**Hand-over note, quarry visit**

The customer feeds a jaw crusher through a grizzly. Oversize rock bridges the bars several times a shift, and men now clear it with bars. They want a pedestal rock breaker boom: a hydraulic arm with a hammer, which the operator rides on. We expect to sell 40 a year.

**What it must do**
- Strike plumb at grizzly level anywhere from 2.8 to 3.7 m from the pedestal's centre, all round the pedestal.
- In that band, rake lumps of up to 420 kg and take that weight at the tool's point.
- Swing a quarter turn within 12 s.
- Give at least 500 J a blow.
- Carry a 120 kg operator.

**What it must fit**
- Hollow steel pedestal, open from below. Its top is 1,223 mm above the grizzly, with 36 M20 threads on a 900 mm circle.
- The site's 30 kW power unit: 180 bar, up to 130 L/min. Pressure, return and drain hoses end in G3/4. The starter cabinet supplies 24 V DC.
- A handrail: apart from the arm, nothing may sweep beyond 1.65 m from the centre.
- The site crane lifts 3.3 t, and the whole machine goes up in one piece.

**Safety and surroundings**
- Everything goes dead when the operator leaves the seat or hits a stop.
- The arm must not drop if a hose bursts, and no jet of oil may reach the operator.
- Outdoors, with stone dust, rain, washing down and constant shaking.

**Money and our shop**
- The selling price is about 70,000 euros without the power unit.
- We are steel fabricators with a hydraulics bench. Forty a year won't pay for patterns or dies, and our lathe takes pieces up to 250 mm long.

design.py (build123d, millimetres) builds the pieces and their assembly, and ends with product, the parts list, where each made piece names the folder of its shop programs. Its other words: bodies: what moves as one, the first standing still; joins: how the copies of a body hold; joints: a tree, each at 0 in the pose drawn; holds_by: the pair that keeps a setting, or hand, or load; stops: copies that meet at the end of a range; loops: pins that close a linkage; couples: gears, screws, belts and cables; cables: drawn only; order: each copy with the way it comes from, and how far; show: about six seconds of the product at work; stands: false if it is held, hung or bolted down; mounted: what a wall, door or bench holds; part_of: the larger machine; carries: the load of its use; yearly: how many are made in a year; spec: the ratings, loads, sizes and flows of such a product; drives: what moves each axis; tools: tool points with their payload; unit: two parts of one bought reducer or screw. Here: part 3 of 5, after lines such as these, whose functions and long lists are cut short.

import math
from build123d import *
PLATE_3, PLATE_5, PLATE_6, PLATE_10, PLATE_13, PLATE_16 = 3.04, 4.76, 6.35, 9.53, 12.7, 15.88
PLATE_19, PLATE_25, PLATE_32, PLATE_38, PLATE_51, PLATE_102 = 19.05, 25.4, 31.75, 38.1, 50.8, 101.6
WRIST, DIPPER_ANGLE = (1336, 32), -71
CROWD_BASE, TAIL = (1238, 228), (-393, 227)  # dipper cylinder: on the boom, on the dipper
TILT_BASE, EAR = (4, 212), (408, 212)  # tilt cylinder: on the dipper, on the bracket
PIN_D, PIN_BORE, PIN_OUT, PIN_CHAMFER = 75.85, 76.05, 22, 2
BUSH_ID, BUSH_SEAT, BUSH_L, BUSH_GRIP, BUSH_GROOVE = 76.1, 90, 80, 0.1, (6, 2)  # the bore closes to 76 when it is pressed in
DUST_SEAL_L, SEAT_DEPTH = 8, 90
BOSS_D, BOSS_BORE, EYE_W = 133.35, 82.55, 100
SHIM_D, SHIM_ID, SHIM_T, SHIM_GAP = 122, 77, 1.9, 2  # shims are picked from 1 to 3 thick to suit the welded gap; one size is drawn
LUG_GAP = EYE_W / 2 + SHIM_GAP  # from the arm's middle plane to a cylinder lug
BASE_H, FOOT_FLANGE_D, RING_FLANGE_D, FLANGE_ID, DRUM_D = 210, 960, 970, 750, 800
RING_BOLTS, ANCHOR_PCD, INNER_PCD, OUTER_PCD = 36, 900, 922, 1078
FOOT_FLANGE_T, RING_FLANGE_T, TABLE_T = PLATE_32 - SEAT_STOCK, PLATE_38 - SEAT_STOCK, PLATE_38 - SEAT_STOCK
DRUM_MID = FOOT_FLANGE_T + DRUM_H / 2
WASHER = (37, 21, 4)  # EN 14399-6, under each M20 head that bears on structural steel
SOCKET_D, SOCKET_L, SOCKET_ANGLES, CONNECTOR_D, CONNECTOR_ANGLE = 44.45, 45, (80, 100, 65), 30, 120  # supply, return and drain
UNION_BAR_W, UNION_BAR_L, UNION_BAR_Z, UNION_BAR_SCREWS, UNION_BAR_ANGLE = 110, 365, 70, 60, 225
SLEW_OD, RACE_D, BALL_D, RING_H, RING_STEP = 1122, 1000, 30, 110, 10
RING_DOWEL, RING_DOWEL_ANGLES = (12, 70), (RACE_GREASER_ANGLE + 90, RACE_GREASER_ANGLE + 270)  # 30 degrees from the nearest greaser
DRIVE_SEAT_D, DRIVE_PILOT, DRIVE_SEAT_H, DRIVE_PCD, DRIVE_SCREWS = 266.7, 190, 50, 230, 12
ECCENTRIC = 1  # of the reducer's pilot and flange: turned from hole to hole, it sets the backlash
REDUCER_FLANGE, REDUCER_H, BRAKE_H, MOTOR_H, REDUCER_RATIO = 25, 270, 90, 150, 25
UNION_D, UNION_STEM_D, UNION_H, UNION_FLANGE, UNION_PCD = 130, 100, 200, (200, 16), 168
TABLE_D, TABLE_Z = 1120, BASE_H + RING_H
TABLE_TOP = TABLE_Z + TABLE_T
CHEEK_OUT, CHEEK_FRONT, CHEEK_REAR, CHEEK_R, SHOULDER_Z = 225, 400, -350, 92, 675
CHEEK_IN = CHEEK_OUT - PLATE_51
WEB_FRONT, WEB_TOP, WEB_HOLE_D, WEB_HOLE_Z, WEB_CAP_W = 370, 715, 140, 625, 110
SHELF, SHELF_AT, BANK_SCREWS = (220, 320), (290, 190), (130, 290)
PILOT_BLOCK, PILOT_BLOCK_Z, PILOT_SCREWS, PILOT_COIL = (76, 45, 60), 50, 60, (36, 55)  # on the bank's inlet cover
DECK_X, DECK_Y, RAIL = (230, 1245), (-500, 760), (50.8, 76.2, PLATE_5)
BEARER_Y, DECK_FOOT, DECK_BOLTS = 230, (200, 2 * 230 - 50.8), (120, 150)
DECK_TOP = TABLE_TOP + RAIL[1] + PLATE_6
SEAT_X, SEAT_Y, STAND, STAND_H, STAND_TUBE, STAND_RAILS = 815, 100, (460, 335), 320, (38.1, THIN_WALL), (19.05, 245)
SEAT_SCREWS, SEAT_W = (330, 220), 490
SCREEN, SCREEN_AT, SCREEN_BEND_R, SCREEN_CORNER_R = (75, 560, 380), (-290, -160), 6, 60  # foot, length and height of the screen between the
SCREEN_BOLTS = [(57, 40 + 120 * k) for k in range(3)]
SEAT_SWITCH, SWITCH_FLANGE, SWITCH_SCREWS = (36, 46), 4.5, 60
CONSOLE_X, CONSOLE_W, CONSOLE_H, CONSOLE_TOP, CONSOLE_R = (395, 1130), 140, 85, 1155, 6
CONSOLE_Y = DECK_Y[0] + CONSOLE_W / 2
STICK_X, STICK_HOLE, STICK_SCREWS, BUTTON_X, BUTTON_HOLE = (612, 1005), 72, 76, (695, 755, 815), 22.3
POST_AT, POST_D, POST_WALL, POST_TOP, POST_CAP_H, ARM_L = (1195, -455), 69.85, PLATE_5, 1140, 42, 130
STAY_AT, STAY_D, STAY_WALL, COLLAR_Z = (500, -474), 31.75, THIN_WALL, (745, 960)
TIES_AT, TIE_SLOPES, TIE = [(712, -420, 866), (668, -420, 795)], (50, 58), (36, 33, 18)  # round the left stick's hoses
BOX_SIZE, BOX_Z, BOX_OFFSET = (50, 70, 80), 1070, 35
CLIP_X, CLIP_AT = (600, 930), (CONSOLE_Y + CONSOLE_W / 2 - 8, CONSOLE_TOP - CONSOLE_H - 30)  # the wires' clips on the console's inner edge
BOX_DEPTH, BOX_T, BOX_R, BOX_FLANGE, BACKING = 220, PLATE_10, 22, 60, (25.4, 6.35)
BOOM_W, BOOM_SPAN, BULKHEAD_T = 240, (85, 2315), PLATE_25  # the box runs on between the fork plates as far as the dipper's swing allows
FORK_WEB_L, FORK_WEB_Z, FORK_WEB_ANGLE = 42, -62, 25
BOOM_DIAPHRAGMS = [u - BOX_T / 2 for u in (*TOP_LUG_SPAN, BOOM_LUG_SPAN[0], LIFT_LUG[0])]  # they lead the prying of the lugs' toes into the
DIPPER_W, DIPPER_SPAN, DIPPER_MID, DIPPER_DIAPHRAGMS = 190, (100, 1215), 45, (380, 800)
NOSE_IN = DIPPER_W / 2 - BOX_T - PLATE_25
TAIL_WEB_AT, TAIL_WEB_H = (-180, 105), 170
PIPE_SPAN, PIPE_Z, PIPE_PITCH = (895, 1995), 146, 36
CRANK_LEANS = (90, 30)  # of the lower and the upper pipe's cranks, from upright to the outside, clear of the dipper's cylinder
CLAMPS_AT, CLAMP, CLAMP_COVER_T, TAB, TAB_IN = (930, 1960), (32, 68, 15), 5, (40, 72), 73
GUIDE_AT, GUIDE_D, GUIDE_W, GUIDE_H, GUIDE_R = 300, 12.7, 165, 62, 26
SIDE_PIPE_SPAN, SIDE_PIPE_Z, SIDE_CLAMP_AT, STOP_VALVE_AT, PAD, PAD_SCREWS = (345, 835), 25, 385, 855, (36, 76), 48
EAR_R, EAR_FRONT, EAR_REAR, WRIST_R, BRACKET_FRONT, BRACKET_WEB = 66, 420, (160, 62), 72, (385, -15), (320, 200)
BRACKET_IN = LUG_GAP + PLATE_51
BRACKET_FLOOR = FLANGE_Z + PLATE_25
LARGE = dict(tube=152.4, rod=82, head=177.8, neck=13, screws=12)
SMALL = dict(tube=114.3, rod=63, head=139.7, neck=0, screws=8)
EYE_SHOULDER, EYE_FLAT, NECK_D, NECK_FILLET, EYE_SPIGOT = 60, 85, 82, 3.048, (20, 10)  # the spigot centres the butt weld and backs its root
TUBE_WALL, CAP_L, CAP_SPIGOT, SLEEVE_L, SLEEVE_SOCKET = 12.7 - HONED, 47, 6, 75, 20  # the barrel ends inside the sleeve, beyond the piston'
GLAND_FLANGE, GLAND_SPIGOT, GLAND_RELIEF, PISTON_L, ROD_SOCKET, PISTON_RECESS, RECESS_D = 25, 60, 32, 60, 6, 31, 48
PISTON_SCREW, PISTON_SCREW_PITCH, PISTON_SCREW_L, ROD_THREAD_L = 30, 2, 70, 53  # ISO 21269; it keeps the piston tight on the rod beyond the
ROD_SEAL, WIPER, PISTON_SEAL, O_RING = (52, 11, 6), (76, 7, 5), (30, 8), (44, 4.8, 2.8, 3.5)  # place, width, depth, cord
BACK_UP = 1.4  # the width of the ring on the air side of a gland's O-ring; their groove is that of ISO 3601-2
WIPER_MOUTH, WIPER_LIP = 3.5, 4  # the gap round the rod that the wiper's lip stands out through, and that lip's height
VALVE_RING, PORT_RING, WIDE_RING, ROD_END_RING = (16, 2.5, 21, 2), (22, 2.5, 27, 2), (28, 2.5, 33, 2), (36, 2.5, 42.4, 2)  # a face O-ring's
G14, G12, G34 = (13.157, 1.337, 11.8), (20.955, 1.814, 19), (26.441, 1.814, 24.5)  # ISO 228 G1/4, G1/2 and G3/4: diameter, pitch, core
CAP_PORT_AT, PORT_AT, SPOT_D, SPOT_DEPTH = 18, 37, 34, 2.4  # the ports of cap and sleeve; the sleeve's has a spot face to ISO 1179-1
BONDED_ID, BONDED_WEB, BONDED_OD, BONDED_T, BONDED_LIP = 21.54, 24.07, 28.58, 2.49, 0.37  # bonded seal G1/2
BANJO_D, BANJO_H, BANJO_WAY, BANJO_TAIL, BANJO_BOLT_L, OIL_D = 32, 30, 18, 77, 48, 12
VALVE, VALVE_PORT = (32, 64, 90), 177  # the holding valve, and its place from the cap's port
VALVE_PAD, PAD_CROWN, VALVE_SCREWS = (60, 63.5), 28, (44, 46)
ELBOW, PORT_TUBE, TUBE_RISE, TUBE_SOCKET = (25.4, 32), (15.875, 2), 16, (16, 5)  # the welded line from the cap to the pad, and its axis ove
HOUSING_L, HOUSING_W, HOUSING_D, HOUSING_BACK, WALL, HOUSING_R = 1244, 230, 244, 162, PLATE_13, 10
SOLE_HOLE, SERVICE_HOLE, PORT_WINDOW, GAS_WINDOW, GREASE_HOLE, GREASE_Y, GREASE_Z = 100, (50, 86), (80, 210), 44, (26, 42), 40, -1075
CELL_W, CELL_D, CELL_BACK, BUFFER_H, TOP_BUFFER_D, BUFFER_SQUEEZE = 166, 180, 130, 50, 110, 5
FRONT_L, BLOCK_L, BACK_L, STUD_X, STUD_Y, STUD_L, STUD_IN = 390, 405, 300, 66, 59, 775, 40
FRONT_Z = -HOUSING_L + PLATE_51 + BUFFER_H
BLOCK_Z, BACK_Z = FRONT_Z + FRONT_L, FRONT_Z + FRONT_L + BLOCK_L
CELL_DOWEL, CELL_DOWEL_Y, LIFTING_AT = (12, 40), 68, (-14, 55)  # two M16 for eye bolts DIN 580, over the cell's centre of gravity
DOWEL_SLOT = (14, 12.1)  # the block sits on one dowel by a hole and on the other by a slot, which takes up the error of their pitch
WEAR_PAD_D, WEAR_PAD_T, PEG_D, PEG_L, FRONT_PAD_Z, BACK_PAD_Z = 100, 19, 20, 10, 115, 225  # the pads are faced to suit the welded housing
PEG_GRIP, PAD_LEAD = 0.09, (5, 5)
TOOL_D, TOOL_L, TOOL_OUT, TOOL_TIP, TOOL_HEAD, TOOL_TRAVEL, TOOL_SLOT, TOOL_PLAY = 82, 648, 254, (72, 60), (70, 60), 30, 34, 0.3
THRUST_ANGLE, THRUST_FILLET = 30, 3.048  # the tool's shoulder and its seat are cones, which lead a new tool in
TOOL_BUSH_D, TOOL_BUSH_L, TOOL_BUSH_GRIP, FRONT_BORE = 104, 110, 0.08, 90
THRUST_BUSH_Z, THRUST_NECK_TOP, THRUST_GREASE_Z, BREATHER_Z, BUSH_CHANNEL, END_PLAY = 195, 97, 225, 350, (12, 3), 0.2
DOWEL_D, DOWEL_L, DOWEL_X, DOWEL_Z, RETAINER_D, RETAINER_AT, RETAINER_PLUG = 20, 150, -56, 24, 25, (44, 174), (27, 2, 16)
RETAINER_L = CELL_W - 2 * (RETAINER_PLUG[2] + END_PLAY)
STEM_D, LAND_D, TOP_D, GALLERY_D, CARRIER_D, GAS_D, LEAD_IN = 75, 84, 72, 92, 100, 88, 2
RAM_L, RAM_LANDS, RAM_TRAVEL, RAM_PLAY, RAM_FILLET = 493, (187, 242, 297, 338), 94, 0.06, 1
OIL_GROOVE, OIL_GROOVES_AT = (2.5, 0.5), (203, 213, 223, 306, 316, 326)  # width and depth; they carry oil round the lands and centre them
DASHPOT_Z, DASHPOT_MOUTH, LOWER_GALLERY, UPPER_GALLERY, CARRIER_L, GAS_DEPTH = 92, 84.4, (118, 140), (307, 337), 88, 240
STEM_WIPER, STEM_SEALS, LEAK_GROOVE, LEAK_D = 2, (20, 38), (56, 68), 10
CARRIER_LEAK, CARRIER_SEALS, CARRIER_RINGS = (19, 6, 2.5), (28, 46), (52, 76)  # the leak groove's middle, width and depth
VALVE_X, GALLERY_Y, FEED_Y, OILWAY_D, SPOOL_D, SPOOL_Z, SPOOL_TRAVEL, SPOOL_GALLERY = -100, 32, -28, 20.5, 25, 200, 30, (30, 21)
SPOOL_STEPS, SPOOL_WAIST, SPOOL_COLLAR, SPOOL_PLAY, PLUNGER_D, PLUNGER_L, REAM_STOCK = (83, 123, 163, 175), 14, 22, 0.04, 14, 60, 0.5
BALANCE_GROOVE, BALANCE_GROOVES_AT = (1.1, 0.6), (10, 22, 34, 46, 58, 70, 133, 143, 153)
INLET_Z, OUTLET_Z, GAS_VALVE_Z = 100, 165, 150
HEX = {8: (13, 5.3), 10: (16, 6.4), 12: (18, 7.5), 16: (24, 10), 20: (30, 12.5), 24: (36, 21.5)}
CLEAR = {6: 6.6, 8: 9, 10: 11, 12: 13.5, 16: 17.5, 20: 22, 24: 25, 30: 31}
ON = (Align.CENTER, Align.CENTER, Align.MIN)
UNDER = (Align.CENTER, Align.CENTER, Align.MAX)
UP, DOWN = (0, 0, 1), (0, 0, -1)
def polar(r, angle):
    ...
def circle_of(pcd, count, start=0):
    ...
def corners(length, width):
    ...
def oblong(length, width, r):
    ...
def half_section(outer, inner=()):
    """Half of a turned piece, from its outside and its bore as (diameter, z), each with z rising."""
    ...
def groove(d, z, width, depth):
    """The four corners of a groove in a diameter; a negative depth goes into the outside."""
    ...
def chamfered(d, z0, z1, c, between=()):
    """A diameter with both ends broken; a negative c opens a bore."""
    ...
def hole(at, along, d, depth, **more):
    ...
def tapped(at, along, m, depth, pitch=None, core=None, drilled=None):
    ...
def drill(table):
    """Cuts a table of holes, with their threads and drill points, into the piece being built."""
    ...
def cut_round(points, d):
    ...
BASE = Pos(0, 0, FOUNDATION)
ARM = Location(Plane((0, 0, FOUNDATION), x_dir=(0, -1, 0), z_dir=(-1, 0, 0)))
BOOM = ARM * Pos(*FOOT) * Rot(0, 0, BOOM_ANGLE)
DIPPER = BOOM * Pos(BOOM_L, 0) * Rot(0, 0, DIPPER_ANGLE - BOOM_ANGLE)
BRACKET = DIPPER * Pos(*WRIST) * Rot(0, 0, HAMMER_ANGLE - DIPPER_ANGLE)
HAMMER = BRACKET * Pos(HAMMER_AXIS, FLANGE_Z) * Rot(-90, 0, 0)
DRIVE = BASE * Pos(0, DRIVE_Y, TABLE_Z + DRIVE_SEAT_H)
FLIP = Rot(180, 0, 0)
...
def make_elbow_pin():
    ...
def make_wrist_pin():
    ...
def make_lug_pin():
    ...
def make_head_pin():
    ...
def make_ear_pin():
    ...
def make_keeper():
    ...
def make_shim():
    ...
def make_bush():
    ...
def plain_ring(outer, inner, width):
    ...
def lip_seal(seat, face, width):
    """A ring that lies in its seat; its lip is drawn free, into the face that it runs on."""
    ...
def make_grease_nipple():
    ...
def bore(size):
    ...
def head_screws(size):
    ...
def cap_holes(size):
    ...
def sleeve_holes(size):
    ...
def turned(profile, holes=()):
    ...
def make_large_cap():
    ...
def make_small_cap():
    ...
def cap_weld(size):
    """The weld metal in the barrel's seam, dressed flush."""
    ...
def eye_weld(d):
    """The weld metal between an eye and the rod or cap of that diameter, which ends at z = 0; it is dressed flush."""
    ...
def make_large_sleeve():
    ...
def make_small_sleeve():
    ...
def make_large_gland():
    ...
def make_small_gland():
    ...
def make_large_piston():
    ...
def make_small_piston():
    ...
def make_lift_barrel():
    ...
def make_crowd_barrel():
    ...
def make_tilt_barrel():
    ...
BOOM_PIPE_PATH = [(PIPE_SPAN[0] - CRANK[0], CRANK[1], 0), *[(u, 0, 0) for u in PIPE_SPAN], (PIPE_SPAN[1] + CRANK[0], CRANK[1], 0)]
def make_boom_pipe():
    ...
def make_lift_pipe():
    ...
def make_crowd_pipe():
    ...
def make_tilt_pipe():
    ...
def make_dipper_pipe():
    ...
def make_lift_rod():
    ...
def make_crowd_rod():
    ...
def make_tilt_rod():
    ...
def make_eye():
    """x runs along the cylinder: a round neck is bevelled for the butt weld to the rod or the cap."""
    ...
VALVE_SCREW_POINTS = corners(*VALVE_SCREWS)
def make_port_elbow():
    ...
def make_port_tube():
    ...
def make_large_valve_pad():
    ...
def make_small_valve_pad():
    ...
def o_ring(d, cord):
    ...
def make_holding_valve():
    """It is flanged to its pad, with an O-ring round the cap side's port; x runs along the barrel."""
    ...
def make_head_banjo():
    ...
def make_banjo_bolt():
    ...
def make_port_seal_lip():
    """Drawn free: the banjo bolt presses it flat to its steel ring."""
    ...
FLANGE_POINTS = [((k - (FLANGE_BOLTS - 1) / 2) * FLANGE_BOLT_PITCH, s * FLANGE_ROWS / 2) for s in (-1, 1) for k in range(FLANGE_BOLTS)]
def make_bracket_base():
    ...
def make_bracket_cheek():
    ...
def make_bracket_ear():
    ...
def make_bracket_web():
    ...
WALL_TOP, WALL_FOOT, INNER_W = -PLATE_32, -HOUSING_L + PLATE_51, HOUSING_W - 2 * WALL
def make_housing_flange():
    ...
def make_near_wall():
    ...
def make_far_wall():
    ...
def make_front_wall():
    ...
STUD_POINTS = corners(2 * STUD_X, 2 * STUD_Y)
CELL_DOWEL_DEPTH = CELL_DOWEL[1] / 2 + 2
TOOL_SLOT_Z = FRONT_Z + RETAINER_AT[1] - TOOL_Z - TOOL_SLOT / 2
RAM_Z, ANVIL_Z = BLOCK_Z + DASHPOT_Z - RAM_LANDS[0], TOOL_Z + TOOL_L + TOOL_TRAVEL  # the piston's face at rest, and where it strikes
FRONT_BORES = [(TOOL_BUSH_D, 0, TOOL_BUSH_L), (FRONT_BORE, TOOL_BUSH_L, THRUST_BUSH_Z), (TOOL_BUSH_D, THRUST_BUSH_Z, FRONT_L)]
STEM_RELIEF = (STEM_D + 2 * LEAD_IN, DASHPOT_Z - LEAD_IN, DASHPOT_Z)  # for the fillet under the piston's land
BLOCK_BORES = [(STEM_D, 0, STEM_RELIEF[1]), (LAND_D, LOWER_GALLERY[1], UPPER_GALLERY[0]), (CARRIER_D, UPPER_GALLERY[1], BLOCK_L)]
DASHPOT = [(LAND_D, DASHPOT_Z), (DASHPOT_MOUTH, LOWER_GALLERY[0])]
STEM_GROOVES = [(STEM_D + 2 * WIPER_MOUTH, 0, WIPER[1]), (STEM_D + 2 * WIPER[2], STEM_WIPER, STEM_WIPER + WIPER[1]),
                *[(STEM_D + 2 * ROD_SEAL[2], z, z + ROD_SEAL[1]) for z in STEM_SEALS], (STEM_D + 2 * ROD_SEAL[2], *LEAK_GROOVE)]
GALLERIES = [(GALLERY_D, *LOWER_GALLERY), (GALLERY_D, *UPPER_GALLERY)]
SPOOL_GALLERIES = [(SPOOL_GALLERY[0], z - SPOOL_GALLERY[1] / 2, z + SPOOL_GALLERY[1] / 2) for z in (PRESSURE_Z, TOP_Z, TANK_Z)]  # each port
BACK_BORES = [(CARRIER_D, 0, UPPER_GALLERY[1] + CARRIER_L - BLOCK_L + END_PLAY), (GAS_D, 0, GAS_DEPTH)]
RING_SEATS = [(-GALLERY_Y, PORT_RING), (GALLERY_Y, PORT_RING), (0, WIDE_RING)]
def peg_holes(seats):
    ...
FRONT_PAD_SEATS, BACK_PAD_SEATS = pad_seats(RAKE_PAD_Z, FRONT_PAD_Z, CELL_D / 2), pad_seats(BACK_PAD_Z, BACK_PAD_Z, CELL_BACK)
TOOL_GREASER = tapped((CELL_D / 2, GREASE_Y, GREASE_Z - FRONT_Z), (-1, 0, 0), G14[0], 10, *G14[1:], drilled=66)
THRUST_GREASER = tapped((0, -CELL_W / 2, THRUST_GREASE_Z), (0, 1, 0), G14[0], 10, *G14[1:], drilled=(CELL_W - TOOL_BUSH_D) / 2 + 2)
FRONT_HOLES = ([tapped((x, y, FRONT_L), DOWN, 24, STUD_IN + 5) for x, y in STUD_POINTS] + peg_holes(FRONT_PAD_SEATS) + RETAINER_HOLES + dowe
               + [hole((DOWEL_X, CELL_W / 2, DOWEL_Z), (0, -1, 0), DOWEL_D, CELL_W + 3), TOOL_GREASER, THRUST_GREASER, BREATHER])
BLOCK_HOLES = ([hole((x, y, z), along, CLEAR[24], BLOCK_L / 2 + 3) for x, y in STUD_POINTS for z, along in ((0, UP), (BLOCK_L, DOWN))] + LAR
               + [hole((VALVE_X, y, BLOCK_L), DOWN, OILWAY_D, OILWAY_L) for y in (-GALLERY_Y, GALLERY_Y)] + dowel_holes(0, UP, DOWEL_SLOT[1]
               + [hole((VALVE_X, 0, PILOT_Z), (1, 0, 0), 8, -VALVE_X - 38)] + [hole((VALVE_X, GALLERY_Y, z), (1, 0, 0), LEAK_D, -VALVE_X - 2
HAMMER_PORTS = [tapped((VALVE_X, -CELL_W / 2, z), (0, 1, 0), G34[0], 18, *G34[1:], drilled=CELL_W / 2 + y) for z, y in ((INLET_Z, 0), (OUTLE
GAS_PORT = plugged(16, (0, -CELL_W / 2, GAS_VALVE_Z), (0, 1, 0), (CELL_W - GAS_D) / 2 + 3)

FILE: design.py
BACK_HOLES = ([hole((x, y, z), along, CLEAR[24], BACK_L / 2 + 3) for x, y in STUD_POINTS for z, along in ((0, UP), (BACK_L, DOWN))] + peg_holes(BACK_PAD_SEATS) + [hole((0, 0, BACK_L), DOWN, PEG_D, PEG_L + 1)]
              + [hole((VALVE_X, y, 0), UP, OILWAY_D, z + 4) for y, z in ((-GALLERY_Y, INLET_Z), (GALLERY_Y, OUTLET_Z))]
              + [hole((VALVE_X, 0, 0), UP, PLUNGER_D - REAM_STOCK, INLET_Z + 7, ream=PLUNGER_D, countersink=PLUNGER_D + 2), *HAMMER_PORTS, GAS_PORT]
              + [tapped((LIFTING_AT[0], s * LIFTING_AT[1], BACK_L), DOWN, 16, 30) for s in (-1, 1)])


def bores(table):
    for d, z0, z1 in table:
        with Locations((0, 0, z0)):
            Cylinder(d / 2, z1 - z0, align=ON, mode=Mode.SUBTRACT)


def cell_block(back, length):
    with Locations(((CELL_D / 2 - back) / 2, 0)):
        Box(CELL_D / 2 + back, CELL_W, length, align=ON)


def make_front_head():
    with BuildPart() as head:
        cell_block(CELL_D / 2, FRONT_L)
        bores(FRONT_BORES)
        drill(FRONT_HOLES)
    return head.part


def make_cylinder_block():
    with BuildPart() as block:
        cell_block(CELL_BACK, BLOCK_L)
        bores([*BLOCK_BORES, *STEM_GROOVES, STEM_RELIEF, *GALLERIES])
        revolve(half_section(DASHPOT), Axis.Z, mode=Mode.SUBTRACT)
        with Locations((VALVE_X, 0)):
            bores([(SPOOL_D - REAM_STOCK, SPOOL_Z, BLOCK_L), (SPOOL_D, SPOOL_Z + REAM_STOCK, BLOCK_L), *SPOOL_GALLERIES])
        for y, ring in RING_SEATS:
            with Locations((VALVE_X, y)):
                bores([(ring[2], BLOCK_L - ring[3], BLOCK_L)])
        revolve(half_section([(CARRIER_D, BLOCK_L - LEAD_IN), (CARRIER_D + 2 * LEAD_IN, BLOCK_L)]), Axis.Z, mode=Mode.SUBTRACT)
        with BuildSketch():
            with Locations((0, -CELL_DOWEL_Y)):
                SlotOverall(*DOWEL_SLOT, rotation=90)
        extrude(amount=CELL_DOWEL_DEPTH, mode=Mode.SUBTRACT)
        drill(BLOCK_HOLES)
    return block.part


def make_back_head():
    with BuildPart() as head:
        cell_block(CELL_BACK, BACK_L)
        bores(BACK_BORES)
        revolve(half_section([(CARRIER_D + 2 * LEAD_IN, 0), (CARRIER_D, LEAD_IN)]), Axis.Z, mode=Mode.SUBTRACT)
        drill(BACK_HOLES)
    return head.part


def stepped(diameters, ends):
    return [(d, z) for d, z0, z1 in zip(diameters, (0, *ends), ends) for z in (z0, z1)]


def grooved(profile, d, places, width, depth):
    return sorted(profile + [p for z in places for p in groove(d, z, width, -depth)], key=lambda p: p[1])


def bush_channel(z):
    """A groove round a bush's outside, and four holes from it into the bore."""
    return (groove(TOOL_BUSH_OD, z - BUSH_CHANNEL[0] / 2, BUSH_CHANNEL[0], -BUSH_CHANNEL[1]),
            [hole((*polar(TOOL_BUSH_D / 2 - BUSH_CHANNEL[1], a), z), (*polar(-1, a), 0), 8, 11) for a in range(0, 360, 90)])


RAM_STEPS = [d - RAM_PLAY for d in (STEM_D, LAND_D, STEM_D, LAND_D, TOP_D)], (*RAM_LANDS, RAM_L)
RAM_PROFILE = grooved([*chamfered(RAM_STEPS[0][0], 0, RAM_L, LEAD_IN)[:2], *stepped(*RAM_STEPS)[1:-1], *chamfered(RAM_STEPS[0][-1], 0, RAM_L, LEAD_IN)[2:]], RAM_STEPS[0][1], OIL_GROOVES_AT, *OIL_GROOVE), []
SPOOL_LAND = SPOOL_D - SPOOL_PLAY
SPOOL_PROFILE = [(SPOOL_LAND - 2, 0), (SPOOL_LAND, 1), *grooved(stepped((SPOOL_LAND, SPOOL_WAIST, SPOOL_LAND, SPOOL_COLLAR), SPOOL_STEPS)[1:], SPOOL_LAND, BALANCE_GROOVES_AT, *BALANCE_GROOVE)], []
PLUNGER_PROFILE = chamfered(PLUNGER_D - SPOOL_PLAY, 0, PLUNGER_L, 1), []  # loose on the spool, so their two bores needn't be in line
CARRIER_OD, CARRIER_ID = CARRIER_D - 0.03, TOP_D
CARRIER_PROFILE = (chamfered(CARRIER_OD, 0, CARRIER_L, 1, groove(CARRIER_OD, CARRIER_LEAK[0] - LEAK_D / 2, LEAK_D, -CARRIER_LEAK[2]) + [p for z in CARRIER_RINGS for p in groove(CARRIER_OD, z, O_RING[1], -O_RING[2])]),
                   chamfered(CARRIER_ID, 0, CARRIER_L, -LEAD_IN, groove(CARRIER_ID, CARRIER_LEAK[0] - CARRIER_LEAK[1] / 2, *CARRIER_LEAK[1:]) + [p for z in CARRIER_SEALS for p in groove(CARRIER_ID, z, *ROD_SEAL[1:])]))
CARRIER_HOLES = [hole((*polar(CARRIER_OD / 2 - CARRIER_LEAK[2], a), CARRIER_LEAK[0]), (*polar(-1, a), 0), 5, 12) for a in range(0, 360, 90)]
TOOL_BUSH_OD, TOOL_BORE, NECK_BORE = TOOL_BUSH_D + TOOL_BUSH_GRIP, TOOL_D + TOOL_PLAY, TOOL_HEAD[0] + 2 * TOOL_PLAY
GREASE_GROOVE, TOOL_BUSH_HOLES = bush_channel(GREASE_Z - FRONT_Z)
TOOL_BUSH_PROFILE = (chamfered(TOOL_BUSH_OD, 0, TOOL_BUSH_L, 1.5, groove(TOOL_BUSH_OD, DOWEL_Z - DOWEL_D / 2 - 0.25, DOWEL_D + 0.5, -6.5) + GREASE_GROOVE),
                     chamfered(TOOL_BORE, 0, TOOL_BUSH_L, -1.5))
THRUST_BUSH_L, THRUST_FACE = FRONT_L - THRUST_BUSH_Z - END_PLAY, ANVIL_Z - TOOL_HEAD[1] - FRONT_Z - THRUST_BUSH_Z
THRUST_RUN = 1 / (2 * math.tan(math.radians(THRUST_ANGLE)))  # along the axis, for each millimetre of diameter
(THRUST_GROOVE, THRUST_GREASE_HOLES), (BREATHER_GROOVE, BREATHER_HOLES) = [bush_channel(z - THRUST_BUSH_Z) for z in (THRUST_GREASE_Z, BREATHER_Z)]
THRUST_BUSH_HOLES = THRUST_GREASE_HOLES + BREATHER_HOLES
THRUST_SEAT = [(d, THRUST_FACE + (TOOL_D - d) * THRUST_RUN) for d in (TOOL_BORE, NECK_BORE)]
THRUST_BUSH_PROFILE = (chamfered(TOOL_BUSH_OD, 0, THRUST_BUSH_L, 1.5, THRUST_GROOVE + BREATHER_GROOVE),
                       [(TOOL_BORE + 3, 0), (TOOL_BORE, 1.5), *THRUST_SEAT, (NECK_BORE, THRUST_NECK_TOP), (LAND_D, THRUST_NECK_TOP), (LAND_D, THRUST_BUSH_L - 1), (LAND_D + 2, THRUST_BUSH_L)])
WEAR_PAD_PROFILE = [(PEG_D - 2, -PEG_L), (PEG_D + PEG_GRIP, 1 - PEG_L), (PEG_D + PEG_GRIP, 0), (WEAR_PAD_D, 0), (WEAR_PAD_D, WEAR_PAD_T - PAD_LEAD[1]), (WEAR_PAD_D - 2 * PAD_LEAD[0], WEAR_PAD_T)], []
RETAINER_PROFILE = chamfered(RETAINER_D - 0.3, 0, RETAINER_L, 1.5), []


def make_hammer_piston():
    with BuildPart() as ram:
        revolve(half_section(*RAM_PROFILE), Axis.Z)
        fillet([edge for edge in ram.edges().filter_by(GeomType.CIRCLE) if round(edge.arc_center.Z) in RAM_LANDS and edge.radius < LAND_D / 2 - 1], RAM_FILLET)
    return ram.part


def make_spool():
    return turned(SPOOL_PROFILE)


def make_plunger():
    return turned(PLUNGER_PROFILE)


def make_seal_carrier():
    return turned(CARRIER_PROFILE, CARRIER_HOLES)


def make_tool_bush():
    return turned(TOOL_BUSH_PROFILE, TOOL_BUSH_HOLES)


def make_thrust_bush():
    return turned(THRUST_BUSH_PROFILE, THRUST_BUSH_HOLES)


def make_wear_pad():
    return turned(WEAR_PAD_PROFILE)


def make_retainer():
    return turned(RETAINER_PROFILE)


def make_tool():
    shoulder = TOOL_L - TOOL_HEAD[1]
    neck = shoulder + (TOOL_D - TOOL_HEAD[0]) * THRUST_RUN
    with BuildPart() as tool:
        revolve(half_section([(TOOL_TIP[0], 0), (TOOL_D, TOOL_TIP[1]), (TOOL_D, shoulder), (TOOL_HEAD[0], neck), *chamfered(TOOL_HEAD[0], 0, TOOL_L, LEAD_IN)[2:]]), Axis.Z)
        fillet(tool.edges().filter_by(GeomType.CIRCLE).filter_by_position(Axis.Z, neck - 1, neck + 1), THRUST_FILLET)
        with BuildSketch(Plane.XZ):
            with Locations((RETAINER_AT[0], TOOL_SLOT_Z)):
                SlotCenterToCenter(TOOL_SLOT, RETAINER_D - 0.2, rotation=90)
        extrude(amount=TOOL_D, both=True, mode=Mode.SUBTRACT)
    return tool.part


def make_bottom_buffer():
    with BuildPart() as buffer:
        extrude(oblong(HOUSING_D - 2 * WALL - 0.2, INNER_W - 0.2, 16), amount=BUFFER_H, dir=UP)
        cut_round([(0, 0)], SOLE_HOLE - 4)
    return buffer.part


def make_top_buffer():
    return turned(([(PEG_D, -PEG_L), (PEG_D, 0), *chamfered(TOP_BUFFER_D, 0, BUFFER_SQUEEZE - BACK_Z - BACK_L, 4)], []))


def plug(d, length=10):
    with BuildPart() as taper:
        Cylinder(d / 2, length, align=ON)
        with BuildSketch():
            RegularPolygon(d / 4, 6, major_radius=False)
        extrude(amount=5, mode=Mode.SUBTRACT)
    return taper.part


def make_retainer_plug():
    with BuildPart() as collared:
        Cylinder(RETAINER_PLUG[0] / 2, RETAINER_PLUG[2], align=ON)
        Cylinder(16, 4, align=UNDER)
        with BuildSketch(Plane.XY.offset(-4)):
            RegularPolygon(6, 6, major_radius=False)
        extrude(amount=7.5, mode=Mode.SUBTRACT)
    return collared.part


def make_gas_valve():
    with BuildPart() as valve:
        Cylinder(8, 10, align=ON)
        with BuildSketch():
            RegularPolygon(11, 6, major_radius=False)
        extrude(amount=-14)
    return valve.part


def make_breather():
    with BuildPart() as breather:
        Cylinder(G12[0] / 2, 10, align=ON)
        with BuildSketch():
            RegularPolygon(12, 6, major_radius=False)
        extrude(amount=-8)
        Cylinder(7.5, 10, align=ON, mode=Mode.SUBTRACT)  # behind the sintered disc
    return breather.part


# ======== Standard fasteners

def make_cell_dowel():
    d, length = CELL_DOWEL
    return turned(([(d - 1.4, 0), (d, 2.5), (d, length - 1), (d - 1.4, length)], []))


def round_bar(d, length):
    with BuildPart() as bar:
        Cylinder(d / 2, length, align=UNDER)
    return bar.part


def hex_bolt(m, length):
    with BuildPart() as bolt:
        with BuildSketch():
            RegularPolygon(HEX[m][0] / 2, 6, major_radius=False)
        extrude(amount=HEX[m][1])
        Cylinder(m / 2, length, align=UNDER)
    return bolt.part


def cap_screw(m, length):
    with BuildPart() as screw:
        Cylinder({6: 10, 8: 13}.get(m, 1.5 * m) / 2, m, align=ON)
        with BuildSketch(Plane.XY.offset(m)):
            RegularPolygon({6: 5, 8: 6, 12: 10, 16: 14, 20: 17, 30: 22}[m] / 2, 6, major_radius=False)
        extrude(amount=-0.55 * m, mode=Mode.SUBTRACT)
        Cylinder(m / 2, length, align=UNDER)
    return screw.part


def hex_nut(m):
    with BuildPart() as nut:
        with BuildSketch():
            RegularPolygon(HEX[m][0] / 2, 6, major_radius=False)
            Circle(m / 2, mode=Mode.SUBTRACT)
        extrude(amount=HEX[m][1])
    return nut.part


# ======== Places

def on_points(frame, points, z, turn=Pos()):
    return [frame * Pos(x, y, z) * turn for x, y in points]


def facing(frame, at, along):
    return frame * Location(Plane(at, z_dir=along))


def in_holes(frame, table):
    return [facing(frame, h["at"], h["along"]) for h in table]


def copies(shape, places):
    return [place * shape for place in places]


def box_places(frame, width, span, diaphragms):
    """Channels (lower, upper), sides (near, far), backing bars, diaphragms and end plates of a box link."""
    start = frame * Pos(span[0], 0)
    return dict(channels=[start * Pos(0, -BOX_TOP) * Rot(-90, 0, 0), start * Pos(0, BOX_TOP) * Rot(90, 0, 0)], sides=pair(start, width / 2 - BOX_T, BOX_T),
                backing=[start * Pos(0, y * SIDE_H / 2, z * (width / 2 - BOX_T - BACKING[1] / 2)) * ACROSS for z in (-1, 1) for y in (-1, 1)],
                diaphragms=[frame * Pos(u, 0) * ACROSS for u in diaphragms], ends=[frame * Pos(u, 0) * ACROSS for u in (span[0] - BOX_T, span[1])])


BOOM_BOX = box_places(BOOM, BOOM_W, BOOM_SPAN, BOOM_DIAPHRAGMS)

DIPPER_BOX = box_places(DIPPER * Pos(0, DIPPER_MID), DIPPER_W, DIPPER_SPAN, DIPPER_DIAPHRAGMS)
SIDES = (FLIP, Pos())  # z outward on the near and the far side of a link
ALONG_X = Location(Plane((0, 0, 0), x_dir=(0, 1, 0), z_dir=(1, 0, 0)))
ALONG_Y = Location(Plane((0, 0, 0), x_dir=(-1, 0, 0), z_dir=(0, 1, 0)))
BACKWARD = Location(Plane((0, 0, 0), x_dir=(0, 1, 0), z_dir=(-1, 0, 0)))
UPRIGHT = Rot(90, 0, 0)  # a plate drawn in x and y stands in the hammer's x and z, and grows toward the far side
FRAME = BASE * Pos(0, 0, TABLE_TOP + RAIL[1] / 2)
STAND_AT = BASE * Pos(SEAT_X, SEAT_Y, DECK_TOP)
SEAT = STAND_AT * Pos(0, 0, STAND_H + PLATE_6)
DESK = BASE * Pos(0, CONSOLE_Y, CONSOLE_TOP)
VALVE_BANK = BASE * Pos(*SHELF_AT, SHOULDER_Z + PLATE_13)
UNION = BASE * Pos(0, 0, TABLE_TOP)
UNION_BAR = BASE * Rot(0, 0, UNION_BAR_ANGLE) * Pos(0, 0, UNION_BAR_Z)
PILOT_VALVE = VALVE_BANK * Pos(0, -BANK_COVER, PILOT_BLOCK_Z) * UPRIGHT
TERMINALS = BASE * Pos(POST_AT[0] + BOX_OFFSET, POST_AT[1] + POST_D / 2 + PLATE_6, BOX_Z) * Location(Plane((0, 0, 0), x_dir=(1, 0, 0), z_dir=(0, 1, 0)))
TIES = [BASE * Pos(*at) * Rot(0, -90 - slope, 0) for at, slope in zip(TIES_AT, TIE_SLOPES)]
CLAMP_PLACES = [BOOM * Pos(u, PIPE_Z) * side * Pos(0, 0, TAB_IN + PLATE_13) for side in SIDES for u in CLAMPS_AT]
PAD_PLACES = [DIPPER * Pos(u, SIDE_PIPE_Z) * side * Pos(0, 0, DIPPER_W / 2 + PLATE_19) for u in (SIDE_CLAMP_AT, STOP_VALVE_AT) for side in SIDES]
PIPE_OUT, SIDE_PIPE_OUT = TAB_IN + PLATE_13 + CLAMP[2], DIPPER_W / 2 + PLATE_19 + CLAMP[2]
BOOM_PIPES = [BOOM * Pos(0, PIPE_Z + tier * PIPE_PITCH / 2, side * PIPE_OUT) * Rot(side * lean, 0, 0) for side in (-1, 1) for tier, lean in zip((-1, 1), CRANK_LEANS)]
PIPE_ENDS = [[p * Location(Plane(a, x_dir=UP, z_dir=Vector(a) - Vector(b))) for p in BOOM_PIPES] for a, b in (BOOM_PIPE_PATH[:2], BOOM_PIPE_PATH[:1:-1])]
SIDE_PIPES = [DIPPER * Pos(SIDE_PIPE_SPAN[0], SIDE_PIPE_Z, side * SIDE_PIPE_OUT) for side in (-1, 1)]
FRONT_HEAD, BLOCK, BACK_HEAD = [HAMMER * Pos(0, 0, z) for z in (FRONT_Z, BLOCK_Z, BACK_Z)]
CARRIER = BLOCK * Pos(0, 0, UPPER_GALLERY[1])
GREASERS = in_holes(FRONT_HEAD, [TOOL_GREASER, THRUST_GREASER]) + in_holes(BASE * Pos(0, 0, TABLE_Z), [TEETH_GREASER]) + in_holes(BASE * Pos(0, 0, BASE_H), RACE_GREASERS)
for c in CYLINDERS:
    c["cap"] = c["frame"] * Pos(0, 0, EYE_FLAT)
    c["sleeve"] = c["frame"] * Pos(0, 0, c["sleeve_z"]) * Rot(0, 0, c["port_turn"])
    c["gland"] = c["sleeve"] * Pos(0, 0, SLEEVE_L - GLAND_SPIGOT)
    c["piston"] = c["frame"] * Pos(0, 0, c["floor"] + CAP_SPIGOT + c["length"] - c["closed"])
    c["eyes"] = [c["frame"] * Location(Plane((0, -EYE_W / 2, z), x_dir=(0, 0, s), z_dir=(0, 1, 0))) for z, s in ((0, 1), (c["length"], -1))]
    c["elbow"], head_port = [c[part] * Location(Plane(holes(c["size"])[0]["at"], x_dir=UP, z_dir=(1, 0, 0))) for part, holes in (("cap", cap_holes), ("sleeve", sleeve_holes))]
    c["valve"], c["banjo"] = c["elbow"] * Pos(VALVE_PORT, 0, SPOT_DEPTH + PAD_CROWN), head_port * Pos(0, 0, BONDED_T)
    c["rod end"] = c["frame"] * Pos(0, 0, c["length"] - EYE_FLAT)
BANJOS = [c["banjo"] for c in CYLINDERS]
PORT_SEALS = [p * Pos(0, 0, z) for p in BANJOS for z in (-BONDED_T, BANJO_H)]
BIG = [LIFT, CROWD]
BUSH_PLACES = [p["frame"] * side * Pos(0, 0, p["boss"] - SEAT_DEPTH) for p in PINS.values() for side in (SIDES if p["boss"] > EYE_W / 2 else SIDES[1:])]


def pins_of(kind):
    return [p["frame"] * Pos(0, 0, -p["grip"]) for p in PINS.values() if p["kind"] == kind]


def rod_seal(d, sizes):
    return lip_seal(d + 2 * sizes[2], d, sizes[1] - 0.6)


def wiper(d):
    """It snaps into its groove; its lip, drawn free, points along z."""
    seat, neck, width = d + 2 * WIPER[2], d + 2 * WIPER_MOUTH - 0.5, WIPER[1] - 0.6
    top = WIPER[1] + WIPER_LIP
    return turned(([(seat, 0), (seat, width), (neck, width), (neck, WIPER[1] + 1), (d + 1, top)], [(d + 1, 0), (d + 1, width), (d - 1, top)]))


def piston_seal(size):
    return lip_seal(bore(size) - 0.6 - 2 * PISTON_SEAL[1], bore(size), PISTON_SEAL[0] - 1.4)


def static_ring(d):
    return o_ring(round(d - 2 * O_RING[2] - 0.5), O_RING[3])


def back_up_ring(size):
    """It fills the groove out to the bore, so the O-ring can't creep into the gap."""
    return plain_ring(bore(size), bore(size) - 2 * O_RING[2], BACK_UP)


if __name__ == "__main__":
    assembly = Compound(children=[
        BASE * make_foot_flange(),  # Foot flange-1
        BASE * Pos(0, 0, FOOT_FLANGE_T) * make_drum(),  # Drum-1
        BASE * Pos(0, 0, BASE_H - RING_FLANGE_T) * make_ring_flange(),  # Ring flange-1
        UNION_BAR * make_union_bar(),  # Union bar-1
        UNION_BAR * Pos(math.sqrt((DRUM_D / 2 - PLATE_16) ** 2 - (PLATE_19 / 2) ** 2), PLATE_19 / 2, PLATE_13 / 2) * UPRIGHT * make_union_stop(),  # Union stop-1
        *copies(make_supply_socket(), [facing(BASE, (*polar(DRUM_D / 2 - 30, a), DRUM_MID), (*polar(1, a), 0)) for a in SOCKET_ANGLES]),  # Supply socket
        facing(BASE, (*polar(DRUM_D / 2, CONNECTOR_ANGLE), DRUM_MID), (*polar(1, CONNECTOR_ANGLE), 0)) * make_connector(),  # Control socket-1
        facing(BASE, (*polar(DRUM_D / 2 - PLATE_16 - 0.5, CONNECTOR_ANGLE), DRUM_MID), (*polar(-1, CONNECTOR_ANGLE), 0)) * plain_ring(38, CONNECTOR_D, 6),  # Control socket nut-1
        BASE * Pos(0, 0, DRUM_MID) * make_hatch_cover(),  # Hatch cover-1
        *copies(cap_screw(8, 16), [p * FLIP for p in in_holes(BASE * Pos(0, 0, DRUM_MID), COVER_HOLES)]),  # Hatch screw
        *copies(plain_ring(*WASHER), on_points(BASE, ANCHOR_POINTS, FOOT_FLANGE_T) + on_points(BASE, INNER_POINTS, BASE_H - RING_FLANGE_T, FLIP) + on_points(HAMMER, FLANGE_POINTS, WALL_TOP, FLIP)),  # Hardened washer
        *copies(hex_bolt(20, 55), on_points(BASE, ANCHOR_POINTS, FOOT_FLANGE_T + WASHER[2])),  # Anchor bolt
        BASE * Pos(0, 0, BASE_H) * make_inner_ring(),  # Inner ring-1
        BASE * Pos(0, 0, BASE_H) * make_outer_ring(),  # Outer ring-1
        *copies(hex_bolt(20, 130), on_points(BASE, INNER_POINTS, BASE_H - RING_FLANGE_T - WASHER[2], FLIP)),  # Inner ring screw
        *copies(hex_bolt(20, 130), on_points(BASE, circle_of(OUTER_PCD, RING_BOLTS), BASE_H + RING_STEP, FLIP)),  # Outer ring bolt
        BASE * Pos(0, 0, TABLE_Z) * make_table(),  # Table-1
        *copies(plain_ring(RING_DOWEL[0], RING_DOWEL[0] - 5, RING_DOWEL[1]), on_points(BASE, RING_DOWEL_POINTS, TABLE_TOP - RING_DOWEL[1])),  # Ring dowel
        *copies(make_cheek(), pair(ARM, CHEEK_IN, PLATE_51)),  # Cheek
        BASE * Pos(0, PLATE_25 - WEB_FRONT, TABLE_TOP) * Rot(90, 0, 0) * make_turret_web(),  # Turret web-1
        BASE * Pos(0, WEB_CAP_W / 2 - WEB_FRONT + 6, WEB_TOP) * make_web_cap(),  # Web cap-1
        *copies(make_turret_lug(), pair(ARM, LUG_GAP, PLATE_32)),  # Turret lug
        VALVE_BANK * Pos(0, 0, -PLATE_13) * make_valve_shelf(),  # Valve shelf-1
        DRIVE * Pos(ECCENTRIC, 0, -DRIVE_SEAT_H) * make_drive_seat(),  # Drive seat-1
        DRIVE * make_reducer_case(),  # Reducer case-1
        DRIVE * make_reducer_output(),  # Reducer output-1
        DRIVE * make_reducer_input(),  # Reducer input-1
        DRIVE * Pos(0, 0, REDUCER_H) * make_motor_case(),  # Slew motor-1
        DRIVE * Pos(0, 0, REDUCER_H) * make_motor_shaft(),  # Slew motor shaft-1
        *copies(cap_screw(12, 35), on_points(DRIVE, MOTOR_SCREW_POINTS, REDUCER_H + 16)),  # Motor screw
        *copies(cap_screw(16, 50), on_points(DRIVE * Pos(ECCENTRIC, 0), DRIVE_SCREW_POINTS, REDUCER_FLANGE)),  # Drive screw
        DRIVE * Pos(0, 0, PINION_Z) * make_pinion(),  # Pinion-1
        DRIVE * Pos(0, 0, PINION_Z - PLATE_10) * make_pinion_plate(),  # Pinion plate-1
        *copies(hex_bolt(12, 30), on_points(DRIVE, PINION_SCREW_POINTS, PINION_Z - PLATE_10, FLIP)),  # Pinion bolt
        UNION * make_union_housing(),  # Union housing-1
        UNION * Rot(0, 0, UNION_BAR_ANGLE) * make_union_stem(),  # Union stem-1
        *copies(cap_screw(12, 35), on_points(UNION, UNION_SCREW_POINTS, UNION_FLANGE[1])),  # Union screw
        *copies(hex_bolt(12, 30), on_points(UNION_BAR, [h["at"][:2] for h in UNION_BAR_HOLES], 0, FLIP)),  # Stem bolt
        VALVE_BANK * make_valve_bank(),  # Valve bank-1
        *copies(hex_bolt(10, 25), on_points(VALVE_BANK, corners(*BANK_SCREWS), 14)),  # Bank bolt
        PILOT_VALVE * make_pilot_valve(),  # Pilot valve-1
        *copies(cap_screw(6, 55), on_points(PILOT_VALVE, PILOT_POINTS, PILOT_BLOCK[1])),  # Pilot screw
        *copies(make_end_rail(), [FRAME * Pos(DECK_X[0], y) * ALONG_X for y in (DECK_Y[0] + RAIL[0] / 2, DECK_Y[1] - RAIL[0] / 2)]),  # End rail
        *copies(make_side_rail(), [FRAME * Pos(x, DECK_Y[0] + RAIL[0]) * ALONG_Y for x in (DECK_X[0] + RAIL[0] / 2, DECK_X[1] - RAIL[0] / 2)]),  # Side rail
        *copies(make_bearer(), [FRAME * Pos(DECK_X[0] + RAIL[0], y) * ALONG_X for y in (-BEARER_Y, BEARER_Y)]),  # Bearer
        *copies(make_rail_cap(), [FRAME * Pos(x, y) * ALONG_X for x in (DECK_X[0] - PLATE_3, DECK_X[1]) for y in (DECK_Y[0] + RAIL[0] / 2, DECK_Y[1] - RAIL[0] / 2)]),  # Rail cap
        BASE * Pos(DECK_FOOT_X, 0, TABLE_TOP) * make_deck_foot(),  # Deck foot-1
        BASE * Pos(*DECK_MID, DECK_TOP - PLATE_6) * make_deck_plate(),  # Deck plate-1
        *copies(hex_bolt(16, 40), on_points(BASE * Pos(DECK_FOOT_X, 0), DECK_BOLT_POINTS, TABLE_TOP + PLATE_13)),  # Deck bolt
        *copies(make_stand_leg(), on_points(STAND_AT, corners(*STAND), 0)),  # Stand leg
        *copies(make_stand_cross_rail(), [STAND_AT * Pos((STAND_TUBE[0] - STAND[0]) / 2, s * STAND[1] / 2, z) * ALONG_X for z in STAND_RAILS for s in (-1, 1)]),  # Stand cross rail
        *copies(make_stand_side_rail(), [STAND_AT * Pos(s * STAND[0] / 2, (STAND_TUBE[0] - STAND[1]) / 2, z) * ALONG_Y for z in STAND_RAILS for s in (-1, 1)]),  # Stand side rail
        SEAT * Pos(0, 0, -PLATE_6) * make_seat_plate(),  # Seat plate-1
        SEAT * Pos(*SCREEN_AT) * make_hose_screen(),  # Hose screen-1
        *copies(hex_bolt(8, 12), on_points(SEAT * Pos(*SCREEN_AT), SCREEN_BOLTS, PLATE_5)),  # Screen bolt
        SEAT * make_seat_cushion(),  # Seat cushion-1
        SEAT * Pos(0, 325, 50) * make_seat_back(),  # Seat back-1
        SEAT * Pos(0, 387, 695) * make_headrest(),  # Headrest-1
        *copies(hex_bolt(10, 20), on_points(SEAT, corners(*SEAT_SCREWS), -PLATE_6, FLIP)),  # Seat bolt
        BASE * Pos(*POST_AT, DECK_TOP) * make_console_post(),  # Console post-1
        BASE * Pos(*POST_AT, POST_TOP) * make_post_cap(),  # Post cap-1
        BASE * Pos(*STAY_AT, DECK_TOP) * make_console_stay(),  # Console stay-1
        *copies(make_hose_collar(), [BASE * Pos(*STAY_AT, z - 13) for z in COLLAR_Z]),  # Hose collar
        *copies(plain_ring(*TIE), [p * Pos(0, 0, -TIE[2] / 2) for p in TIES]),  # Hose tie
        BASE * Pos(*POST_AT, CONSOLE_TOP - CONSOLE_H - PLATE_19) * make_console_arm(),  # Console arm-1
        DESK * Pos(CONSOLE_X[0], 0) * FLIP * make_console(),  # Console-1
        *copies(make_console_end(), [DESK * Pos(x, 0) * FLIP * ALONG_X for x in (CONSOLE_X[0] - PLATE_3, CONSOLE_X[1])]),  # Console end
        *copies(make_joystick_body(), [DESK * Pos(x, 0) for x in STICK_X]),  # Joystick valve
        *copies(make_joystick_lever(), [DESK * Pos(x, 0, STICK_PIVOT) for x in STICK_X]),  # Joystick lever
        *copies(cap_screw(6, 12), [p for x in STICK_X for p in on_points(DESK * Pos(x, 0), corners(STICK_SCREWS, STICK_SCREWS), -PLATE_3, FLIP)]),  # Joystick screw
        DESK * Pos(BUTTON_X[0], 0) * make_stop_button(),  # Emergency stop-1
        DESK * Pos(BUTTON_X[1], 0) * make_push_button(),  # Start button-1
        DESK * Pos(BUTTON_X[2], 0) * make_push_button(),  # Stop button-1
        *copies(make_button_nut(), [DESK * Pos(x, 0, -PLATE_3) * FLIP for x in BUTTON_X]),  # Button nut
        *copies(make_cable_clip(), [BASE * Pos(x, *CLIP_AT) for x in CLIP_X]),  # Cable clip
        TERMINALS * Pos(0, 0, -PLATE_6) * make_box_plate(),  # Box plate-1
        TERMINALS * make_terminal_box(),  # Terminal box-1
        *copies(cap_screw(6, 10), on_points(TERMINALS, BOX_SCREWS, 4) + on_points(SEAT, SWITCH_POINTS, -PLATE_6 - SWITCH_FLANGE, FLIP)),  # Fitting screw
        SEAT * Pos(0, 0, -PLATE_6) * make_seat_switch(),  # Seat switch-1
        *copies(make_boom_channel(), BOOM_BOX["channels"]),  # Boom channel
        *copies(make_boom_side(), BOOM_BOX["sides"]),  # Boom side
        *copies(make_boom_backing(), BOOM_BOX["backing"]),  # Boom backing
        *copies(make_boom_diaphragm(), BOOM_BOX["diaphragms"]),  # Boom diaphragm
        BOOM_BOX["ends"][0] * make_boom_end(),  # Boom end-1
        BOOM_BOX["ends"][1] * make_boom_bulkhead(),  # Boom bulkhead-1
        *copies(make_foot_plate(), pair(BOOM, BOOM_W / 2, PLATE_25)),  # Foot plate
        *copies(make_foot_boss(), [BOOM * side for side in SIDES]),  # Foot boss
        BOOM * Pos(0, 0, -BOOM_W / 2 - PLATE_32) * make_fork_plate(),  # Fork plate-1
        BOOM * Pos(0, 0, BOOM_W / 2) * make_far_fork_plate(),  # Far fork plate-1
        BOOM * Pos(BOOM_SPAN[1] + BULKHEAD_T, FORK_WEB_Z) * Rot(0, 0, FORK_WEB_ANGLE) * Rot(90, 0, 0) * make_fork_web(),  # Fork web-1
        *copies(make_boom_lug(), pair(BOOM, LUG_GAP, PLATE_32)),  # Boom lug
        *copies(make_top_lug(), pair(BOOM, LUG_GAP, PLATE_32)),  # Top lug
        *copies(make_clamp_tab(), [pair(BOOM * Pos(u, BOX_TOP), TAB_IN, PLATE_13)[k] for k in (0, 1) for u in CLAMPS_AT]),  # Clamp tab
        BOOM * Pos(GUIDE_AT, BOX_TOP) * Rot(0, 90, 0) * make_hose_guide(),  # Hose guide-1
        *copies(make_twin_clamp(), [p * half for half in (Pos(), Pos(0, 0, 2 * CLAMP[2]) * FLIP) for p in CLAMP_PLACES]),  # Twin clamp
        *copies(make_boom_pipe(), BOOM_PIPES),  # Boom pipe
        *copies(make_dipper_channel(), DIPPER_BOX["channels"]),  # Dipper channel
        *copies(make_dipper_side(), DIPPER_BOX["sides"]),  # Dipper side
        *copies(make_dipper_backing(), DIPPER_BOX["backing"]),  # Dipper backing
        *copies(make_dipper_diaphragm(), DIPPER_BOX["diaphragms"]),  # Dipper diaphragm
        DIPPER_BOX["ends"][0] * make_dipper_end(),  # Dipper end-1
        DIPPER_BOX["ends"][1] * make_nose_web(),  # Nose web-1
        *copies(make_head_plate(), pair(DIPPER, DIPPER_W / 2, PLATE_19)),  # Head plate
        *copies(make_head_ring(), [DIPPER * Pos(*at) * side * Pos(0, 0, LUG_GAP) for side in SIDES for at in (TAIL, TILT_BASE)]),  # Head ring
        DIPPER * Pos(*TAIL_WEB_AT) * ACROSS * make_tail_web(),  # Tail web-1
        DIPPER * Pos(0, 0, -PINS["elbow"]["boss"]) * make_elbow_boss(),  # Elbow boss-1
        *copies(make_nose_plate(), pair(DIPPER, NOSE_IN, PLATE_25)),  # Nose plate
        DIPPER * Pos(*WRIST, -PINS["wrist"]["boss"]) * make_wrist_boss(),  # Wrist boss-1
        *copies(make_clamp_pad(), [p * Pos(0, 0, -PLATE_19) for p in PAD_PLACES]),  # Clamp pad
        *copies(make_pipe_clamp(), [p * half for half in (Pos(), Pos(0, 0, 2 * CLAMP[2]) * FLIP) for p in PAD_PLACES[:2]]),  # Pipe clamp
        *copies(make_twin_cover(), [p * Pos(0, 0, 2 * CLAMP[2]) for p in CLAMP_PLACES]),  # Twin cover
        *copies(make_clamp_cover(), [p * Pos(0, 0, 2 * CLAMP[2]) for p in PAD_PLACES[:2]]),  # Clamp cover
        *copies(hex_bolt(8, 45), [p * Pos(0, 0, 2 * CLAMP[2] + CLAMP_COVER_T) for p in CLAMP_PLACES + [q for pad in PAD_PLACES[:2] for q in on_points(pad, PAD_POINTS, 0)]]),  # Clamp bolt
        *copies(make_stop_valve(), PAD_PLACES[2:]),  # Shut-off valve
        *copies(cap_screw(8, 50), [q for p in PAD_PLACES[2:] for q in on_points(p, PAD_POINTS, 40)]),  # Valve screw
        *copies(make_dipper_pipe(), [p * ALONG_X for p in SIDE_PIPES]),  # Dipper pipe
        *copies(make_hose_end(), PIPE_ENDS[0] + PIPE_ENDS[1] + [p * BACKWARD for p in SIDE_PIPES]),  # Hose end
        HAMMER * make_bracket_base(),  # Bracket base-1
        *copies(make_bracket_cheek(), pair(BRACKET, BRACKET_IN, PLATE_32)),  # Bracket cheek
        *copies(make_bracket_ear(), pair(BRACKET, LUG_GAP, PLATE_51)),  # Bracket ear
        BRACKET * Pos(BRACKET_WEB[0], BRACKET_FLOOR) * ACROSS * make_bracket_web(),  # Bracket web-1
        *copies(make_foot_pin(), pins_of("Foot pin")),  # Foot pin
        *copies(make_elbow_pin(), pins_of("Elbow pin")),  # Elbow pin
        *copies(make_wrist_pin(), pins_of("Wrist pin")),  # Wrist pin
        *copies(make_lug_pin(), pins_of("Lug pin")),  # Lug pin
        *copies(make_head_pin(), pins_of("Head pin")),  # Head pin
        *copies(make_ear_pin(), pins_of("Ear pin")),  # Ear pin
        *copies(make_keeper(), [p["frame"] * Pos(KEEPER_SCREWS[0][0], 0, p["grip"]) for p in PINS.values()]),  # Keeper
        *copies(hex_bolt(12, 25), [q for p in PINS.values() for q in on_points(p["frame"], KEEPER_SCREWS, p["grip"] + PLATE_10)]),  # Keeper bolt
        *copies(make_shim(), [p["frame"] * side * Pos(0, 0, p["boss"] + SHIM_GAP - SHIM_T) for p in PINS.values() for side in SIDES]),  # Shim
        *copies(lip_seal(BUSH_SEAT, PIN_D, DUST_SEAL_L), [p["frame"] * side * Pos(0, 0, p["boss"] - SEAT_DEPTH + BUSH_L) for p in PINS.values() for side in SIDES]),  # Dust seal
        *copies(make_bush(), BUSH_PLACES),  # Bush
        *copies(make_grease_nipple(), [p["frame"] * Pos(0, 0, p["grip"] + PIN_OUT) for p in PINS.values()] + [p * FLIP for p in GREASERS]),  # Grease nipple
        *copies(make_grease_nipple(), [p["frame"] * Pos(0, 0, -p["grip"]) * FLIP for p in PINS.values() if p["boss"] > EYE_W / 2]),  # Second nipple
        *copies(make_eye(), [p for c in CYLINDERS for p in c["eyes"]]),  # Eye
        *copies(make_large_cap(), [c["cap"] for c in BIG]),  # Large cap
        TILT["cap"] * make_small_cap(),  # Small cap-1
        *copies(eye_weld(NECK_D), [c["cap"] * FLIP for c in CYLINDERS] + [c["rod end"] for c in BIG]),  # Eye weld
        TILT["rod end"] * eye_weld(SMALL["rod"]),  # Small eye weld-1
        *copies(cap_weld(LARGE), [c["cap"] for c in BIG]),  # Large cap weld
        TILT["cap"] * cap_weld(SMALL),  # Small cap weld-1
        LIFT["frame"] * Pos(0, 0, LIFT["floor"]) * make_lift_barrel(),  # Lift barrel-1
        CROWD["frame"] * Pos(0, 0, CROWD["floor"]) * make_crowd_barrel(),  # Crowd barrel-1
        TILT["frame"] * Pos(0, 0, TILT["floor"]) * make_tilt_barrel(),  # Tilt barrel-1
        *copies(make_large_sleeve(), [c["sleeve"] for c in BIG]),  # Large sleeve
        TILT["sleeve"] * make_small_sleeve(),  # Small sleeve-1
        *copies(make_large_gland(), [c["gland"] for c in BIG]),  # Large gland
        TILT["gland"] * make_small_gland(),  # Small gland-1
        *copies(cap_screw(12, 45), [p for c in CYLINDERS for p in on_points(c["gland"], head_screws(c["size"]), GLAND_SPIGOT + GLAND_FLANGE)]),  # Gland screw
        *copies(rod_seal(LARGE["rod"], ROD_SEAL), [c["gland"] * Pos(0, 0, ROD_SEAL[0] + 0.3) for c in BIG]),  # Large rod seal
        TILT["gland"] * Pos(0, 0, ROD_SEAL[0] + 0.3) * rod_seal(SMALL["rod"], ROD_SEAL),  # Small rod seal-1
        *copies(wiper(LARGE["rod"]), [c["gland"] * Pos(0, 0, WIPER[0] + 0.3) for c in BIG]),  # Large wiper
        TILT["gland"] * Pos(0, 0, WIPER[0] + 0.3) * wiper(SMALL["rod"]),  # Small wiper-1
        *copies(static_ring(bore(LARGE)), [c["gland"] * Pos(0, 0, O_RING[0] + O_RING[1] / 2) for c in BIG]),  # Large gland ring
        TILT["gland"] * Pos(0, 0, O_RING[0] + O_RING[1] / 2) * static_ring(bore(SMALL)),  # Small gland ring-1
        *copies(back_up_ring(LARGE), [c["gland"] * Pos(0, 0, O_RING[0] + O_RING[1]) for c in BIG]),  # Large back-up ring
        TILT["gland"] * Pos(0, 0, O_RING[0] + O_RING[1]) * back_up_ring(SMALL),  # Small back-up ring-1
        *copies(make_large_piston(), [c["piston"] for c in BIG]),  # Large piston
        TILT["piston"] * make_small_piston(),  # Small piston-1
        *copies(piston_seal(LARGE), [c["piston"] * Pos(0, 0, (PISTON_L - PISTON_SEAL[0]) / 2 + 0.7) for c in BIG]),  # Large piston seal
        TILT["piston"] * Pos(0, 0, (PISTON_L - PISTON_SEAL[0]) / 2 + 0.7) * piston_seal(SMALL),  # Small piston seal-1
        *copies(o_ring(*ROD_END_RING[:2]), [c["piston"] * Pos(0, 0, PISTON_L - ROD_SOCKET - ROD_END_RING[3] / 2) for c in CYLINDERS]),  # Rod end ring
        *copies(cap_screw(PISTON_SCREW, PISTON_SCREW_L), [c["piston"] * Pos(0, 0, PISTON_RECESS) * FLIP for c in CYLINDERS]),  # Piston screw
        LIFT["piston"] * Pos(0, 0, PISTON_L - ROD_SOCKET) * make_lift_rod(),  # Lift rod-1
        CROWD["piston"] * Pos(0, 0, PISTON_L - ROD_SOCKET) * make_crowd_rod(),  # Crowd rod-1
        TILT["piston"] * Pos(0, 0, PISTON_L - ROD_SOCKET) * make_tilt_rod(),  # Tilt rod-1
        *copies(make_holding_valve(), [c["valve"] for c in CYLINDERS]),  # Holding valve
        *copies(o_ring(*VALVE_RING[:2]), [c["valve"] * Pos(0, 0, VALVE_RING[3] / 2) for c in CYLINDERS]),  # Valve ring

        *copies(make_port_elbow(), [c["elbow"] for c in CYLINDERS]),  # Port elbow
        *copies(make_port_tube(), [c["elbow"] * Pos(ELBOW[0] / 2 - TUBE_SOCKET[1], 0, SPOT_DEPTH + TUBE_RISE) * ALONG_X for c in CYLINDERS]),  # Port tube
        *copies(make_head_banjo(), BANJOS),  # Head banjo
        *copies(make_large_valve_pad(), [c["valve"] for c in BIG]),  # Large valve pad
        TILT["valve"] * make_small_valve_pad(),  # Small valve pad-1
        *copies(cap_screw(8, 45), [p for c in CYLINDERS for p in on_points(c["valve"], VALVE_SCREW_POINTS, VALVE[0])]),  # Pad screw
        *copies(make_banjo_bolt(), [p * Pos(0, 0, BANJO_H + BONDED_T) for p in BANJOS]),  # Banjo bolt
        *copies(plain_ring(BONDED_OD, BONDED_WEB, BONDED_T), PORT_SEALS),  # Port seal
        *copies(make_port_seal_lip(), PORT_SEALS),  # Port seal lip
        LIFT["frame"] * Pos(0, 0, LIFT["pipe_z"]) * make_lift_pipe(),  # Lift pipe-1
        CROWD["frame"] * Pos(0, 0, CROWD["pipe_z"]) * make_crowd_pipe(),  # Crowd pipe-1
        TILT["frame"] * Pos(0, 0, TILT["pipe_z"]) * make_tilt_pipe(),  # Tilt pipe-1
        HAMMER * Pos(0, 0, WALL_TOP) * make_housing_flange(),  # Housing flange-1
        HAMMER * Pos(0, HOUSING_W / 2) * UPRIGHT * make_near_wall(),  # Near wall-1
        HAMMER * Pos(0, -INNER_W / 2) * UPRIGHT * make_far_wall(),  # Far wall-1
        HAMMER * Pos(HOUSING_D / 2 - WALL, 0) * ALONG_X * make_front_wall(),  # Front wall-1
